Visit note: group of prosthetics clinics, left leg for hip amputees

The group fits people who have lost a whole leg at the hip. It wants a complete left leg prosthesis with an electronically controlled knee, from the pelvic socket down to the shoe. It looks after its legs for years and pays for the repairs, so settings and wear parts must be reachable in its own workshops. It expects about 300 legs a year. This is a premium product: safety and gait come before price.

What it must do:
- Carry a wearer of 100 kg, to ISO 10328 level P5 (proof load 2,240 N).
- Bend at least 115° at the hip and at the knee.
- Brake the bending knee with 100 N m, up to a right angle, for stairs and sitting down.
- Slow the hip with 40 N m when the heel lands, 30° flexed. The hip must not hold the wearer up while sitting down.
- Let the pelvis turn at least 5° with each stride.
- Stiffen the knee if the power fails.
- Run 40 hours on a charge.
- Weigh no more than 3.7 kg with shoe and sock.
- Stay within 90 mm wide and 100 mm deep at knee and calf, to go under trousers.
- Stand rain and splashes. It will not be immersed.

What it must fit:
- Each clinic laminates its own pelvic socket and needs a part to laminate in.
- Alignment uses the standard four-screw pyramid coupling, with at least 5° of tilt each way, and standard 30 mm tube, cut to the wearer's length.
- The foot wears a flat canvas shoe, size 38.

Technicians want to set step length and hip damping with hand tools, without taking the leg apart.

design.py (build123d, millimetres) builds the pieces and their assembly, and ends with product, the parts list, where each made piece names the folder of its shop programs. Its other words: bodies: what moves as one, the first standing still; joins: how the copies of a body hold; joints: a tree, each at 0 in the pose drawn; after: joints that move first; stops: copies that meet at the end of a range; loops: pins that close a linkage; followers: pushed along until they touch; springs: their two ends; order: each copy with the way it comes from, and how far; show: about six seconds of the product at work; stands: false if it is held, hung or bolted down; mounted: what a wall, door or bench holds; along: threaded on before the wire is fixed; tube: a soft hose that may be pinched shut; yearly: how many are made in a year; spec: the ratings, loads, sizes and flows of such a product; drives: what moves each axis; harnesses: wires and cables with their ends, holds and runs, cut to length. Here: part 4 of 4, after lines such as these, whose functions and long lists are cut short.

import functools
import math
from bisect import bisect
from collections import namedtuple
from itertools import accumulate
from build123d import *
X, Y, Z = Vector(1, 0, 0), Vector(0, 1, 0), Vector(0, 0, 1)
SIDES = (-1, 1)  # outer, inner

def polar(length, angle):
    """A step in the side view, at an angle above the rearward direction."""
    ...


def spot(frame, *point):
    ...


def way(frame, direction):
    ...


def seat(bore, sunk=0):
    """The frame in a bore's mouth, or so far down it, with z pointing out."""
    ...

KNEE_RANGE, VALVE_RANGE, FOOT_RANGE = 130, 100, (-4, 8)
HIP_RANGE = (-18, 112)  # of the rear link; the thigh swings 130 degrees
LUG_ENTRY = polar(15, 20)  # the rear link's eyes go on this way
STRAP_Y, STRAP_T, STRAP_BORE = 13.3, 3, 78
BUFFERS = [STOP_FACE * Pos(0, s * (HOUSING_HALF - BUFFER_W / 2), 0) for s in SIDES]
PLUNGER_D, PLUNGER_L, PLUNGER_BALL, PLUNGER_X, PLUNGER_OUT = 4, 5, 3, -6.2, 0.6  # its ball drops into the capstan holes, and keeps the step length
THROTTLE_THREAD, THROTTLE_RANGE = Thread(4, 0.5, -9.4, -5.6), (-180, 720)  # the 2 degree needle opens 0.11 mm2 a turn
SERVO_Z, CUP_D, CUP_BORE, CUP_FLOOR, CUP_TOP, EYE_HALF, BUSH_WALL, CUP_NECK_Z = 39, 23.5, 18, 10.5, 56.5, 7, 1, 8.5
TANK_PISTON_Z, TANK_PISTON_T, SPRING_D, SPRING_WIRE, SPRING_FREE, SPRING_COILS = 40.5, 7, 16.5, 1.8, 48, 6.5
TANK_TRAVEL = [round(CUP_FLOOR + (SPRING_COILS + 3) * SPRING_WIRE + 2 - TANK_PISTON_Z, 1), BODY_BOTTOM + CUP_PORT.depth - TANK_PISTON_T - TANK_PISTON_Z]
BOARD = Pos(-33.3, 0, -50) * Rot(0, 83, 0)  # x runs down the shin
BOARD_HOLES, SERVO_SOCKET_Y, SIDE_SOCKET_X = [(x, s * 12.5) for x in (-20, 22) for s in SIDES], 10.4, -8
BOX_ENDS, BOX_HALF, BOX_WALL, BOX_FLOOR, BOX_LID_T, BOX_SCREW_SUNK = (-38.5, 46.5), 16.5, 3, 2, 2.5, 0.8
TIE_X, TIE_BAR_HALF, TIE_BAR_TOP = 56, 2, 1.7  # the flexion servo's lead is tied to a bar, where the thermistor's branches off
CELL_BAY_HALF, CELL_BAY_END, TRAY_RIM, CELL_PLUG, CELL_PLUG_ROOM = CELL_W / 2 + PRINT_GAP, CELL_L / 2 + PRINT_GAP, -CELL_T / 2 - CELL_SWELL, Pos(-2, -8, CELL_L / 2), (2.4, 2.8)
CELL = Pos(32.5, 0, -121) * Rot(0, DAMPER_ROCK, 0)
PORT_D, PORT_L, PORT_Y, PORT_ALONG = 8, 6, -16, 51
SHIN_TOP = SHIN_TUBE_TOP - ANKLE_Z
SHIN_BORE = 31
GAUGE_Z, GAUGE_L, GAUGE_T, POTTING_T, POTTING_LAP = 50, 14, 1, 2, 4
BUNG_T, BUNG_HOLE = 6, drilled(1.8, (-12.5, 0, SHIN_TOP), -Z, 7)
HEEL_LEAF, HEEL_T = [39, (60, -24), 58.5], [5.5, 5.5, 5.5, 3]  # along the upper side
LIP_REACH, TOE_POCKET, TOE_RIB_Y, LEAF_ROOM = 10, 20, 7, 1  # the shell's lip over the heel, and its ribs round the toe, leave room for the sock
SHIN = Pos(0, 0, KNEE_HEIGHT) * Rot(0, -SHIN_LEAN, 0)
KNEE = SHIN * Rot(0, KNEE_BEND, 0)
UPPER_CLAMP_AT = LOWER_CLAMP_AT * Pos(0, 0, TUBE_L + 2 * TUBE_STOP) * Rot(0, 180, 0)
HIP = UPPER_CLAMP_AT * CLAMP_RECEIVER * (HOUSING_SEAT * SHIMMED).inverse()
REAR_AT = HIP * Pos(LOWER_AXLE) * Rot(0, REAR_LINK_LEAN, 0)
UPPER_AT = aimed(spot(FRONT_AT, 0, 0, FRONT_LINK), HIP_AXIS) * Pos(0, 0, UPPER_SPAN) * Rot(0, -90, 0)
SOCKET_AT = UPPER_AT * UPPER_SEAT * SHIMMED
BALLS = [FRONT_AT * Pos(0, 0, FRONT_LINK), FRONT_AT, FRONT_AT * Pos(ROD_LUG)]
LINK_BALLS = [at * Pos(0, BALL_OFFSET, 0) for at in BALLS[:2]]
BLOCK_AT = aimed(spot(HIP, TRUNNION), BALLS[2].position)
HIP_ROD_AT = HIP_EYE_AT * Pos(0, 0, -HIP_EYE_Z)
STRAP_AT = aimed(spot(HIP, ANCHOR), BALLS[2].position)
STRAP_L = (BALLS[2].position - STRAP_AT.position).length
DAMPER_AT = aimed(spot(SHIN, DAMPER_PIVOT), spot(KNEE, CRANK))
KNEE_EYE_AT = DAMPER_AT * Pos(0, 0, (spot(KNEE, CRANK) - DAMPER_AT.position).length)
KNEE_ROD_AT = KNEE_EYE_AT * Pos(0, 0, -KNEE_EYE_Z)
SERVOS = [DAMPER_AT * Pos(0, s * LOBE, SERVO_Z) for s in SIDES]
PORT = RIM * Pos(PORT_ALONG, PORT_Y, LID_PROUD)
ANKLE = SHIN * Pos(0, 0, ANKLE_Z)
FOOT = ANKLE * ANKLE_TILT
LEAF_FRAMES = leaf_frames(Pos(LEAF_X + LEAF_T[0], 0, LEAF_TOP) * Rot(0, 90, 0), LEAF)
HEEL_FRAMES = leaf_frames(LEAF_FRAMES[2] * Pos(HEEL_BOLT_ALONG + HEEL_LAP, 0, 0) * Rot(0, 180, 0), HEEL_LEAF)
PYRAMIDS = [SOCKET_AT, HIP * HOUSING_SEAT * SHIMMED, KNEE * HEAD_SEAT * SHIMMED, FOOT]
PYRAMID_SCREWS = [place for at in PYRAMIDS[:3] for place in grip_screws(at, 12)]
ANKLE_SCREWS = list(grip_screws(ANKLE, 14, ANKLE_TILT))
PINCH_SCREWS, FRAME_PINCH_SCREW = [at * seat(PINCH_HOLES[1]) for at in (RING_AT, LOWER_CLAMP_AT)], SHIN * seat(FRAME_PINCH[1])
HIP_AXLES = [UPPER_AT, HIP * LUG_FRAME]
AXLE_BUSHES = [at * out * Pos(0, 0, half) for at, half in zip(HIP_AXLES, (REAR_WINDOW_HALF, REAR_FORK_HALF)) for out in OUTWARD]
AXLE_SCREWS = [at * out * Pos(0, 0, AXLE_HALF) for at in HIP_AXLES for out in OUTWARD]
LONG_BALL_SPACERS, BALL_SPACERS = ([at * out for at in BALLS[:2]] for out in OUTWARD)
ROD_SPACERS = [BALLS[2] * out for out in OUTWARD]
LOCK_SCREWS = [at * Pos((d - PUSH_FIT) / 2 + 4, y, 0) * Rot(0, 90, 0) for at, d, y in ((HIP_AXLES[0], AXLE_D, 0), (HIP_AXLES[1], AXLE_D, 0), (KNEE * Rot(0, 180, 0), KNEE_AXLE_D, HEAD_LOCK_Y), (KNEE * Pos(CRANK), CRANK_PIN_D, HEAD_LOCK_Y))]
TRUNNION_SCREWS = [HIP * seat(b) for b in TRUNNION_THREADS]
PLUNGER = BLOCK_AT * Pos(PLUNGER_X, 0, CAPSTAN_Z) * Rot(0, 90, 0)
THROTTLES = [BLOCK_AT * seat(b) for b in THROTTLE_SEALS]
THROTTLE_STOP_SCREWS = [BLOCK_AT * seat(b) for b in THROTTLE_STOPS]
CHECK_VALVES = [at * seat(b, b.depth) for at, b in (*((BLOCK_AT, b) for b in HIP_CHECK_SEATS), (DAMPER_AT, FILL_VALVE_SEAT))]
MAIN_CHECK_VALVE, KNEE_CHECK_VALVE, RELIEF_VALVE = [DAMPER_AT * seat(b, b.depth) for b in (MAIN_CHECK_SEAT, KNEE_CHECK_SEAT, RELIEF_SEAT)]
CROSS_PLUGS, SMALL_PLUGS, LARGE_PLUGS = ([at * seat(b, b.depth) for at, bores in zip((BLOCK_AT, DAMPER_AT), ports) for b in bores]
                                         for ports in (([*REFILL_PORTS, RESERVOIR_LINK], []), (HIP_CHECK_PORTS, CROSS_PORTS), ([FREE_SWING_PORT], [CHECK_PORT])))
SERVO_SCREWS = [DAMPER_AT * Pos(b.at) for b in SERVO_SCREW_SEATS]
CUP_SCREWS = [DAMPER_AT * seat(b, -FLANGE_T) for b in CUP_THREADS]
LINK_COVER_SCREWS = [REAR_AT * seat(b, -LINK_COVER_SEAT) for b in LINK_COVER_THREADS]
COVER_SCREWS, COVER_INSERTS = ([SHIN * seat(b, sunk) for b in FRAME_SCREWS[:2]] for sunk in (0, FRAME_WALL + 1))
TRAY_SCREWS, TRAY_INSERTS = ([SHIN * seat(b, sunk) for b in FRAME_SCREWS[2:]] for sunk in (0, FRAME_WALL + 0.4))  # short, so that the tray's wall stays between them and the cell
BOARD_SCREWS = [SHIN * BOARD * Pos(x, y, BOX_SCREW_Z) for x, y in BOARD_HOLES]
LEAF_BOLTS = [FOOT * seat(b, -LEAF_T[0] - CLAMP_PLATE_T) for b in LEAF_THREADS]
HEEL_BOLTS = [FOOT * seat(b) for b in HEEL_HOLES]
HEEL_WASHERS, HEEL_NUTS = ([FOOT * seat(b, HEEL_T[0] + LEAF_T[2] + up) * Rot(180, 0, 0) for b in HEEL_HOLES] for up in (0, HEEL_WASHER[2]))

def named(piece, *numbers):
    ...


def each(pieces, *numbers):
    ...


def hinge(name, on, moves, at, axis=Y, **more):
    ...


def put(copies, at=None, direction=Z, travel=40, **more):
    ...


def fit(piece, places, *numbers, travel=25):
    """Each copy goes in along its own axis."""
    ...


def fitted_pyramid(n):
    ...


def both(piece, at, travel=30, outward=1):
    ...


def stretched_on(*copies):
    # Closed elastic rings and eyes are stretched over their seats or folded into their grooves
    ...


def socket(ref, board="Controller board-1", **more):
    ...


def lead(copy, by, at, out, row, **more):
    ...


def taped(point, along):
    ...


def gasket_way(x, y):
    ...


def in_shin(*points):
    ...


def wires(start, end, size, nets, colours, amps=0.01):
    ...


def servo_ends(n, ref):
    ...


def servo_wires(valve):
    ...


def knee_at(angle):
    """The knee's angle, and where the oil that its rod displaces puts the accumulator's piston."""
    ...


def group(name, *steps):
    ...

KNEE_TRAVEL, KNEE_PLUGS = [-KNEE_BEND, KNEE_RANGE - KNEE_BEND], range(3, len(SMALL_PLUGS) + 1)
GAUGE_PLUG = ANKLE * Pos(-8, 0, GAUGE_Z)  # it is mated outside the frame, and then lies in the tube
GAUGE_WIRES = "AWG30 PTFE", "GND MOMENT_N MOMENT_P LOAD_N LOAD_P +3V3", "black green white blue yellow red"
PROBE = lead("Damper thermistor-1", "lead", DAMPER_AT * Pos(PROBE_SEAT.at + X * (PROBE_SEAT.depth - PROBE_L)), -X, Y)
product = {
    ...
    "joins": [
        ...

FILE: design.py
        # The knurled inserts are melted in
        *[[insert, host, "press"] for insert, host in zip([*named("Cover insert", 1, 2), *named("Tray insert", 1, 2), "Sensor insert-1"], ["Board carrier-1"] * 2 + ["Rear cover-1"] * 2 + ["Sensor holder-1"])],
        *[[f"Pyramid pin-{n}", host, "press"] for n, host in enumerate(each("Hip upper part, Hip housing, Knee head, Foot adapter"), 1)],
        *[join for n in (1, 2) for join in ([f"Buffer-{n}", "Hip housing-1", "glue"], [f"Frame insert-{n}", "Shin frame-1", "glue"], [f"Needle bearing-{n}", f"Frame insert-{n}", "press"], [f"Servo boot-{n}", f"Valve servo-{n}", "glue"])],
        ["Clamp ring-1", "Upper clamp-1", "clamp"], ["Upper clamp-1", "Thigh tube-1", "clamp"], ["Lower clamp-1", "Thigh tube-1", "clamp"], ["Shin frame-1", "Shin adapter-1", "clamp"],
        ["Battery-1", "Rear cover-1", "glue"], ["Cell shield-1", "Rear cover-1", "glue"],  # a pull-tab adhesive strip and a bead of silicone, which let go for a new cell
        ["Angle magnet-1", "Knee head-1", "glue"], ["Charging port-1", "Rear cover-1", "glue"], ["Heel pad-1", "Heel leaf-1", "glue"], ["Damper thermistor-1", "Knee damper body-1", "glue"],
        *[[copy, "Shin adapter-1", "glue"] for copy in each("Strain gauges, Gauge potting, Tube bung")],
        ["Sensor board-1", "Sensor holder-1", "glue"], ["Box gasket-1", "Board carrier-1", "glue"], ["Box gasket-2", "Box lid-1", "glue"],
        # A releasable anaerobic compound locks and seals these threads
        *[[copy, f"{host}-1", "glue"] for host, copies in {
            "Hip damper block": named("Throttle stop screw", 1, 2) + ["Hip gland-1"], "Knee damper body": each("Knee gland, Tank plug") + named("Cup screw", 1, 2, 3, 4),
            "Hip rod": each("Hip piston, Hip rod eye"), "Knee rod": ["Knee piston-1"], "Hip upper part": each("Lock screw, Pyramid"), "Hip housing": named("Trunnion screw", 1, 2) + each("Lock screw, Pyramid", 2),
            "Knee head": named("Lock screw", 3, 4) + ["Pyramid-3"], "Knee axle": named("Pivot cap", 1, 2), "Foot adapter": named("Leaf bolt", 1, 2) + ["Pyramid-4"],
        }.items() for copy in copies],
        *[[f"Axle screw-{n}", f"Hip axle-{(n + 1) // 2}", "glue"] for n in (1, 2, 3, 4)],
    ],
    "joints": [
        hinge("hip", "pelvis", "rear link", UPPER_AT, range=HIP_RANGE, holds_by="load"),  # the wearer swings it against the damper and the straps
        hinge("lower hip axle", "rear link", "thigh", HIP_AXLES[1]),
        hinge("lower hip ball", "thigh", "front link", LINK_BALLS[1], type="ball"),
        hinge("hip trunnion", "thigh", "hip damper", BLOCK_AT),
        hinge("hip stroke", "hip damper", "hip rod", HIP_ROD_AT, Z, type="slide"),
        hinge("step length", "hip damper", "liner", BLOCK_AT, Z, holds_by=["Detent ball-1", "Liner-1"]),
        hinge("detent", "hip damper", "detent", PLUNGER, Z, type="slide", range=[-PLUNGER_OUT, 0]),
        *[hinge(name, "hip damper", name, at, Z, type="screw", pitch=THROTTLE_THREAD.pitch, range=THROTTLE_RANGE, holds_by=[f"Valve seal-{n}", "Hip damper block-1"])
          for n, (name, at) in enumerate(zip(("flexion throttle", "extension throttle"), THROTTLES), 1)],
        hinge("knee", "thigh", "shin", KNEE, -Y, range=KNEE_TRAVEL, holds_by=["Knee rod seal-1", "Knee rod-1"]),
        hinge("damper pivot", "shin", "knee damper", DAMPER_AT),
        hinge("knee stroke", "knee damper", "knee rod", KNEE_ROD_AT, Z, type="slide"),
        # The oil that the knee rod displaces moves this piston by three tenths of the rod's stroke, so it never meets a stop
        hinge("accumulator", "knee damper", "accumulator", DAMPER_AT * Pos(0, 0, TANK_PISTON_Z), Z, type="slide", range=TANK_TRAVEL, holds_by="load"),
        *[hinge(name, "knee damper", name, at, Z, range=[0, VALVE_RANGE]) for name, at in zip(("flexion valve", "extension valve"), SERVOS)],
        hinge("foot flexure", "shin", "foot", FOOT * LEAF_FRAMES[1], range=FOOT_RANGE, flexes="Forefoot leaf-1"),  # both leaves bend along their length
    ],
    "stops": [
        *[{"joint": "hip", "at": end, "between": [f"Buffer-{n}", "Rear link-1"]} for n, end in enumerate(HIP_RANGE, 1)],
        *[{"joint": f"{name} throttle", "at": THROTTLE_RANGE[1], "between": each("Throttle, Throttle stop screw", n)} for n, name in enumerate(("flexion", "extension"), 1)],
        *[{"joint": "knee", "at": end, "between": ["Knee head-1", "Knee bumper-1"]} for end in KNEE_TRAVEL],
    ],
    "followers": [{"joint": "detent", "between": ["Detent ball-1", "Liner-1"], "toward": 1}],
    "loops": [
        {"between": ["front link", "pelvis"], "type": "ball", "at": LINK_BALLS[0].position, "axis": Y},
        {"between": ["hip rod", "front link"], "type": "ball", "at": BALLS[2].position, "axis": Y},
        {"between": ["knee rod", "thigh"], "at": KNEE_EYE_AT.position, "axis": Y},
    ],
    "springs": [
        *[{"copy": f"Tension spring-{n}", "from": ["thigh", spot(STRAP_AT, 0, s * (STRAP_Y + STRAP_T / 2), 0)], "to": ["front link", spot(STRAP_AT, 0, s * (STRAP_Y + STRAP_T / 2), STRAP_L)]} for n, s in enumerate(SIDES, 1)],
        {"copy": "Accumulator spring-1", "from": ["knee damper", spot(DAMPER_AT, 0, 0, CUP_FLOOR)], "to": ["accumulator", spot(DAMPER_AT, 0, 0, TANK_PISTON_Z)]},
    ],
    # The wearer moves hip and knee against the dampers; only the knee's two valves have motors.
    "drives": [{"joint": name, "by": each("Valve servo, Servo shaft", n), "rated": 0.03, "peak": 0.09, "speed": 900} for n, name in enumerate(("flexion valve", "extension valve"), 1)],
    # Rails: CELL 3.7 V, 1 A peak, through F1 to VBAT; CHARGE 5 V 0.3 A from the port to the charger U8; +3V3 25 mA from U9.
    # RESERVE, the supercapacitor C15, feeds VBAT through D1 if cell, fuse or lead fails; both valves then go to stance, and the beeper sounds.
    # Flexion servo: bridge U4, J4. Extension servo: bridge U5, J5. Each motor runs on 0.4 A from VBAT and starts on 0.9 A, so they move in turn; +3V3 feeds only its position sensor.
    # Knee angle: J3. Shin load and ankle moment: J2, amplifiers U6 and U7. The processor reads the thermistors of the damper (J4) and of the cell (J1):
    # it beeps from 60 C in the damper or 45 C in the cell, and from 75 C or 55 C gives up yielding on stairs until they have cooled.
    # Each plug outside the box is mated and then sealed over with silicone
    "harnesses": [
        {"name": "Knee angle", "after": "Controller board-1",
         "ends": {"sensor": socket("J1", "Sensor board-1"), "board": socket("J3")},
         "runs": [{"via": ["sensor", 40, *in_shin((-22, 22, -34), (-28, 24, -41)), gasket_way(SIDE_SOCKET_X, BOX_HALF + 1), "board"], "cover": "sleeve"}],
         "wires": wires("sensor", "board", "AWG30 silicone", "GND +3V3 SDA SCL", "black red white yellow")},
        {"name": "Supply", "after": "Controller board-1",
         "ends": {"cell": lead("Battery-1", "JST GH 3", SHIN * CELL * CELL_PLUG, Z, Y), "port": lead("Charging port-1", "JST SH 2", SHIN * PORT * Pos(0, 0, -PORT_L), -Z, X), "board": socket("J1")},
         "holds": {"wall": taped((2, -25.5, -58), (3, 0, -2))},
         "runs": [["cell", 60, *in_shin((26, -20, -82)), "wall", 50, *in_shin((-24, -25, -44)), gasket_way(SIDE_SOCKET_X, -BOX_HALF - 1), "board"], ["port", 60, *in_shin((24, -23, -86)), "wall"]],
         "wires": [*wires("cell", "board", "AWG26 silicone", "CELL NTC GND", "red yellow black", 0.5), ["CHARGE", "port.1", "board.5", "AWG28 silicone orange", 0.3], ["GND", "port.2", "board.4", "AWG28 silicone black", 0.3]]},
        {"name": "Gauge lead", "after": "Strain gauges-1",
         "ends": {"gauges": lead("Strain gauges-1", "lead", ANKLE * Pos(SHIN_BORE / 2 - GAUGE_T, 0, GAUGE_Z + GAUGE_L - 2), -(X + Z).normalized(), Y), "plug": lead("Shin adapter-1", "JST SH 6", GAUGE_PLUG, -Z, Y, mates="Shin load.plug")},
         "runs": [{"via": ["gauges", 55, *in_shin((8, 0, -248), (0, 0, -257), (-7, 0, -250)), "plug"], "cover": "twisted"}],
         "wires": wires("gauges", "plug", *GAUGE_WIRES)},
        {"name": "Shin load", "after": "Controller board-1",
         "ends": {"plug": lead("Shin adapter-1", "JST SH 6", GAUGE_PLUG, Z, Y, mates="Gauge lead.plug"), "board": socket("J2")},
         "holds": {"bung": {"by": "Tube bung-1", "at": spot(ANKLE, seat(BUNG_HOLE, BUNG_T / 2).position), "along": way(SHIN, Z)},
                   "tube": {"by": "glue", "on": "Shin adapter-1", "at": spot(ANKLE, 1.3 - SHIN_BORE / 2, 0, SHIN_TOP - 28), "along": way(SHIN, Z)}, "wall": taped((-26.3, 0, -136), (-1, 0, 5))},
         "runs": [{"via": ["plug", 28, "tube", 24, "bung", 55, *in_shin((-14, 0, -172), (-21, 0, -156)), "wall", 50, gasket_way(BOX_ENDS[1] + 1, 0), "board"], "cover": "twisted"}],
         "wires": wires("plug", "board", *GAUGE_WIRES)},
        {"name": "Flexion servo", "after": "Controller board-1",
         "ends": {**servo_ends(1, "J4"), "probe": PROBE},
         "holds": {"fork": {"tie": "Board carrier-1", "at": gasket_way(TIE_X, -SERVO_SOCKET_Y), "along": way(SHIN * BOARD, -X)}},
         "runs": [["servo", 62, *in_shin((-15, -14, -148), (-24, -11, -126)), "fork", 18, "board"], ["probe", 45, *in_shin((-17, -5, -131), (-23, -7, -132)), "fork"]],
         "wires": [*servo_wires("A"), ["DAMPER_NTC", "probe.1", "board.6", "AWG30 silicone yellow", 0.01], ["GND", "probe.2", "board.7", "AWG30 silicone black", 0.01]]},
        {"name": "Extension servo", "after": "Controller board-1",
         "ends": servo_ends(2, "J5"),
         "runs": [["servo", 80, *in_shin((-15, 15, -145), (-24, 13, -124)), gasket_way(BOX_ENDS[1] + 1, SERVO_SOCKET_Y), "board"]],
         "wires": servo_wires("B")},
    ],
    "order": [
        group("liner", put("Liner-1"), *stretched_on("Liner seal-1", "Neck seal-1")),
        group("hip gland", put("Hip gland-1"), *stretched_on("Hip back-up ring-1", "Hip gland seal-1", "Hip rod seal-1"), put("Hip wiper-1", BLOCK_AT)),
        group("hip piston", put("Hip piston-1"), put("Hip relief valve-1", BLOCK_AT), put("Hip rod-1", BLOCK_AT), *stretched_on("Hip piston seal-1", "Hip cap ring-1")),
        *[group(f"throttle {n}", put(f"Throttle-{n}"), *stretched_on(f"Valve seal-{n}")) for n in (1, 2)],
        group("reservoir plug", put("Reservoir plug-1"), *stretched_on("Reservoir seal-1")),
        # Both dampers are filled with oil under vacuum before their last plug goes in; the oil is left out
        group("hip damper", put("Hip damper block-1"), *fit("Check valve", CHECK_VALVES, 1, 2), *fit("Small plug", SMALL_PLUGS, 1, 2), *fit("Cross plug", CROSS_PLUGS), *fit("Large plug", LARGE_PLUGS, 1),
              put("@throttle 1", THROTTLES[0]), put("@throttle 2", THROTTLES[1]), *fit("Throttle stop screw", THROTTLE_STOP_SCREWS),
              put("@liner", BLOCK_AT, Z, 75), put("@hip piston", BLOCK_AT, Z, 50), put("@hip gland", BLOCK_AT, Z, 85), put("Compensator-1", BLOCK_AT, Z, 55), put("@reservoir plug", BLOCK_AT),
              put(each("Liner detent, Detent ball"), BLOCK_AT, -X), put("Rod nut-1", BLOCK_AT), put("Hip rod eye-1", BLOCK_AT, Z, 15), put(each("Rod joint race, Rod joint ball"), HIP, Y, 15)),

        group("front link", put("Front link-1"), *[put(each("Ball joint race, Ball joint ball", n), HIP, -Y, 20) for n in (1, 2)], *fit("Long ball spacer", LONG_BALL_SPACERS, 2), *fit("Ball spacer", BALL_SPACERS, 2)),
        group("rear link", put("Rear link-1"), *[put(f"Axle bush-{n}", at, -Z, 10) for n, at in enumerate(AXLE_BUSHES, 1)], put("Link cover-1", REAR_AT, X), *fit("Link cover screw", LINK_COVER_SCREWS)),
        group("hip", put("Hip housing-1"), *fitted_pyramid(2), *fit("Buffer", [HIP * at for at in BUFFERS]),
              put("@hip damper", path=[way(HIP, Z), way(HIP, X * -70)]), *fit("Trunnion screw", TRUNNION_SCREWS),
              *fit("Rod spacer", ROD_SPACERS, travel=10), put("@front link", HIP, Z, 50), put("Lower ball pin-1", HIP, Y, 55), put("Spring pin-1", HIP, Y, 50),
              *stretched_on("Tension spring-1", "Tension spring-2"), put("Housing cover-1", HIP, -X), put(named("Cross pin", 1, 2), HIP, Y, 55),
              put("@rear link", HIP_AXLES[1], LUG_ENTRY, 60), put("Hip axle-2", HIP_AXLES[1], Y, 60), *fit("Axle screw", AXLE_SCREWS, 3, 4), *fit("Lock screw", LOCK_SCREWS, 2),
              *fit("Long ball spacer", LONG_BALL_SPACERS, 1, travel=15), *fit("Ball spacer", BALL_SPACERS, 1, travel=15), put("Hip upper part-1", UPPER_AT, Z, 50), put("Upper ball pin-1", HIP, Y), put("Hip axle-1", HIP, Y, 55),
              *fit("Axle screw", AXLE_SCREWS, 1, 2), *fit("Lock screw", LOCK_SCREWS, 1), *fitted_pyramid(1)),
        group("thigh", put("Upper clamp-1"), put("Clamp ring-1", UPPER_CLAMP_AT), put("Thigh tube-1", UPPER_CLAMP_AT), put("Lower clamp-1", UPPER_CLAMP_AT), *fit("Pinch screw", PINCH_SCREWS)),
        group("knee gland", put("Knee gland-1"), put("Knee rod seal-1", DAMPER_AT, -Z), put("Rod guide-1", DAMPER_AT, -Z), put("Knee wiper-1", DAMPER_AT), *stretched_on("Knee gland seal-1")),
        group("knee piston", put("Knee rod-1"), put("Eye bush-1", SHIN, Y), put("@knee gland", DAMPER_AT, -Z, 50), put("Knee piston-1", DAMPER_AT, -Z, 15), *stretched_on("Knee piston seal-1", "Knee cap ring-1")),
        group("accumulator piston", put("Accumulator piston-1"), *stretched_on("Accumulator seal-1")),
        *[group(f"servo {n}", put(each("Valve servo, Servo shaft", n)), put(f"Servo boot-{n}", DAMPER_AT, -Z)) for n in (1, 2)],
        group("accumulator", put("Accumulator cup-1"), put("Pivot bush-1", SHIN, Y), *stretched_on("Cup seal-1"), put("Accumulator spring-1", DAMPER_AT, Z, 50), put("@accumulator piston", DAMPER_AT),
              put("@servo 1", DAMPER_AT, -Z, 60), put("@servo 2", DAMPER_AT, -Z, 60), *fit("Servo screw", SERVO_SCREWS)),
        *[group(f"spool {n}", put(f"Valve spool-{n}"), *stretched_on(f"Valve seal-{n + 2}")) for n in (1, 2)],
        *[group(f"valve {n}", put(f"Valve sleeve-{n}"), *stretched_on(*each("Sleeve foot seal, Sleeve seal", n)), put(f"@spool {n}", DAMPER_AT, -Z)) for n in (1, 2)],
        group("knee damper", put("Knee damper body-1"), put(each("Main check valve, Relief valve"), DAMPER_AT, Z, 75), put("Knee check valve-1", KNEE_CHECK_VALVE), *fit("Check valve", CHECK_VALVES, 3),
              *fit("Large plug", LARGE_PLUGS, 2), *fit("Small plug", SMALL_PLUGS, *KNEE_PLUGS), put("Tank plug-1", DAMPER_AT, Y),
              put("@valve 1", DAMPER_AT, -Z), put("@valve 2", DAMPER_AT, -Z), put("@accumulator", DAMPER_AT, -Z), *fit("Cup screw", CUP_SCREWS, travel=70),
              put("@knee piston", DAMPER_AT, Z, 50), put("Filler seal-1", DAMPER_AT, -X), put("Filler plug-1", DAMPER_AT, -X), put("Damper thermistor-1", DAMPER_AT, -X)),
        # The box is plugged and shut on the bench; each of its leads ends outside in a plug.
        group("lid", put("Box lid-1"), put("Box gasket-2", SHIN * BOARD, -Z), *fit("Sealing washer", BOARD_SCREWS)),
        group("box", put("Board carrier-1"), *fit("Cover insert", COVER_INSERTS), put("Box gasket-1", SHIN * BOARD), put("Controller board-1", SHIN * BOARD), put("@lid", SHIN * BOARD), *fit("Board screw", BOARD_SCREWS)),
        group("sensor", put("Sensor holder-1"), put("Sensor insert-1", SHIN, Y), put("Sensor board-1", SHIN, -Y)),
        group("rear cover", put("Rear cover-1"), *fit("Tray insert", TRAY_INSERTS), put("Battery-1", SHIN * CELL, -X), put("Cell shield-1", SHIN * CELL, -X), put("Charging port-1", SHIN * PORT)),
        group("knee head", put("Knee head-1"), put("Angle magnet-1", KNEE, Y), *fitted_pyramid(3)),
        group("shin adapter", put("Shin adapter-1"), put("Strain gauges-1", SHIN, Z, 70), put("Gauge potting-1", in_place="poured"), put("Tube bung-1", SHIN)),
        group("knee", put("Shin frame-1"), put("@box", SHIN, Z, 130), *fit("Cover screw", COVER_SCREWS), *both("Frame insert", SHIN, 16, -1), *both("Needle bearing", SHIN), put("Knee bumper-1", SHIN, X + Z * 2), put("Stop bar-1", SHIN, Y, 75),
              put("@shin adapter", SHIN, -Z, 50), put("Frame pinch screw-1", FRAME_PINCH_SCREW), put("@sensor", path=[way(SHIN, Z * -12), way(SHIN, X * 60)]), put("Sensor screw-1", SHIN, Y),
              put(named("Pivot spacer", 1, 2), DAMPER_AT, Z, 100), put("@knee damper", SHIN, polar(1, 75), 220), put("Pivot pin-1", SHIN, -Y, 70), put("Pivot clip-1", DAMPER_AT, -X, 20),
              put("@rear cover", path=[way(SHIN, polar(*move)) for move in ((15, 87.3), (44, 80.5), (50, 10))]), *fit("Tray screw", TRAY_SCREWS),
              put("@knee head", KNEE, Z, 70), put(named("Thrust washer", 1, 2), KNEE, Z - X, 50), put("Knee axle-1", SHIN, Y, 75), put("Crank pin-1", SHIN, -Y, 50), put("Crank clip-1", KNEE, X, 20),
              *fit("Lock screw", LOCK_SCREWS, 3, 4), *both("Pivot cap", SHIN)),
        # Sock, shell and shoe are stretched and pulled on from the toe
        group("foot adapter", put("Foot adapter-1"), *fitted_pyramid(4)),
        group("foot", put("Forefoot leaf-1"), put("@foot adapter", FOOT, -X), put("Clamp plate-1", FOOT, X), *fit("Leaf bolt", LEAF_BOLTS, travel=35), put("Heel pad-1", FOOT, X), put("Heel leaf-1", FOOT, -Z),
              *fit("Heel bolt", HEEL_BOLTS), *fit("Heel washer", HEEL_WASHERS, travel=15), *fit("Heel nut", HEEL_NUTS, travel=15),
              put("Sock-1", along="Forefoot leaf-1"), put("Foot shell-1", along="Sock-1"), put("Shoe-1", along="Foot shell-1")),
        put("Socket plate-1"), put("@hip", SOCKET_AT, -Z), put("Pyramid screw-1", path=[way(PYRAMID_SCREWS[0], Z * 38), way(UPPER_AT, X * 60)]), *fit("Pyramid screw", PYRAMID_SCREWS, 2, 3, 4),
        put("@thigh", PYRAMIDS[1]), *fit("Pyramid screw", PYRAMID_SCREWS, 5, 6, 7, 8),
        put("@knee", KNEE, -Z), *fit("Pyramid screw", PYRAMID_SCREWS, 9, 10, 11, 12),
        put("@foot", SHIN, -Z), *fit("Ankle screw", ANKLE_SCREWS),
    ],
    "show": [
        {"move": {"hip": 26, **knee_at(19)}, "seconds": 0.7},
        {"move": {"hip": 36, **knee_at(-37), "flexion valve": 84, "extension valve": 62}, "seconds": 0.7},
        {"move": {"hip": 30, **knee_at(-24), "foot flexure": -4}, "seconds": 0.5},
        {"move": {"hip": -16, **knee_at(-38), "foot flexure": 8, "extension valve": 0}, "seconds": 1},
        {"move": {"hip": 0, **knee_at(0), "foot flexure": 0, "flexion valve": 0}, "seconds": 0.5},
        {"move": {"hip": 92, **knee_at(56), "flexion valve": 78}, "seconds": 1.5},
        {"move": {"hip": 0, **knee_at(0), "flexion valve": 0}, "seconds": 1.5},
    ],
    "stands": False,
    "mounted": ["Socket plate-1"],  # in the pelvic socket, which is moulded on each wearer and left out
    "spec": {
        "grams": 3700,
        "volts": 3.7, "watts": 0.11, "run_hours": 40,
        # A wearer of 100 kg; 2,240 N is the proof load of ISO 10328, level P5. Standing on this leg puts 80 N m on the hip in the frontal plane, as 200 N sideways at the knee do.
        "loads": [{"joint": "knee", "newton_metres": 100}, {"joint": "hip", "newton_metres": 40}, {"in": "Knee damper body-1", "bar": 210}, {"in": "Hip damper block-1", "bar": 250},
                  {"on": "Foot adapter-1", "newtons": 2240, "way": way(SHIN, Z)}, {"on": "Knee head-1", "newtons": 200, "way": Y},
                  *[{"on": copy, "newtons": 2240, "way": way(FOOT, Z), "at": (FOOT * at).position} for copy, at in (("Forefoot leaf-1", LEAF_FRAMES[4]), ("Heel leaf-1", HEEL_FRAMES[-1] * Pos(-LIP_REACH, 0, -HEEL_T[-1])))]],
    },
}
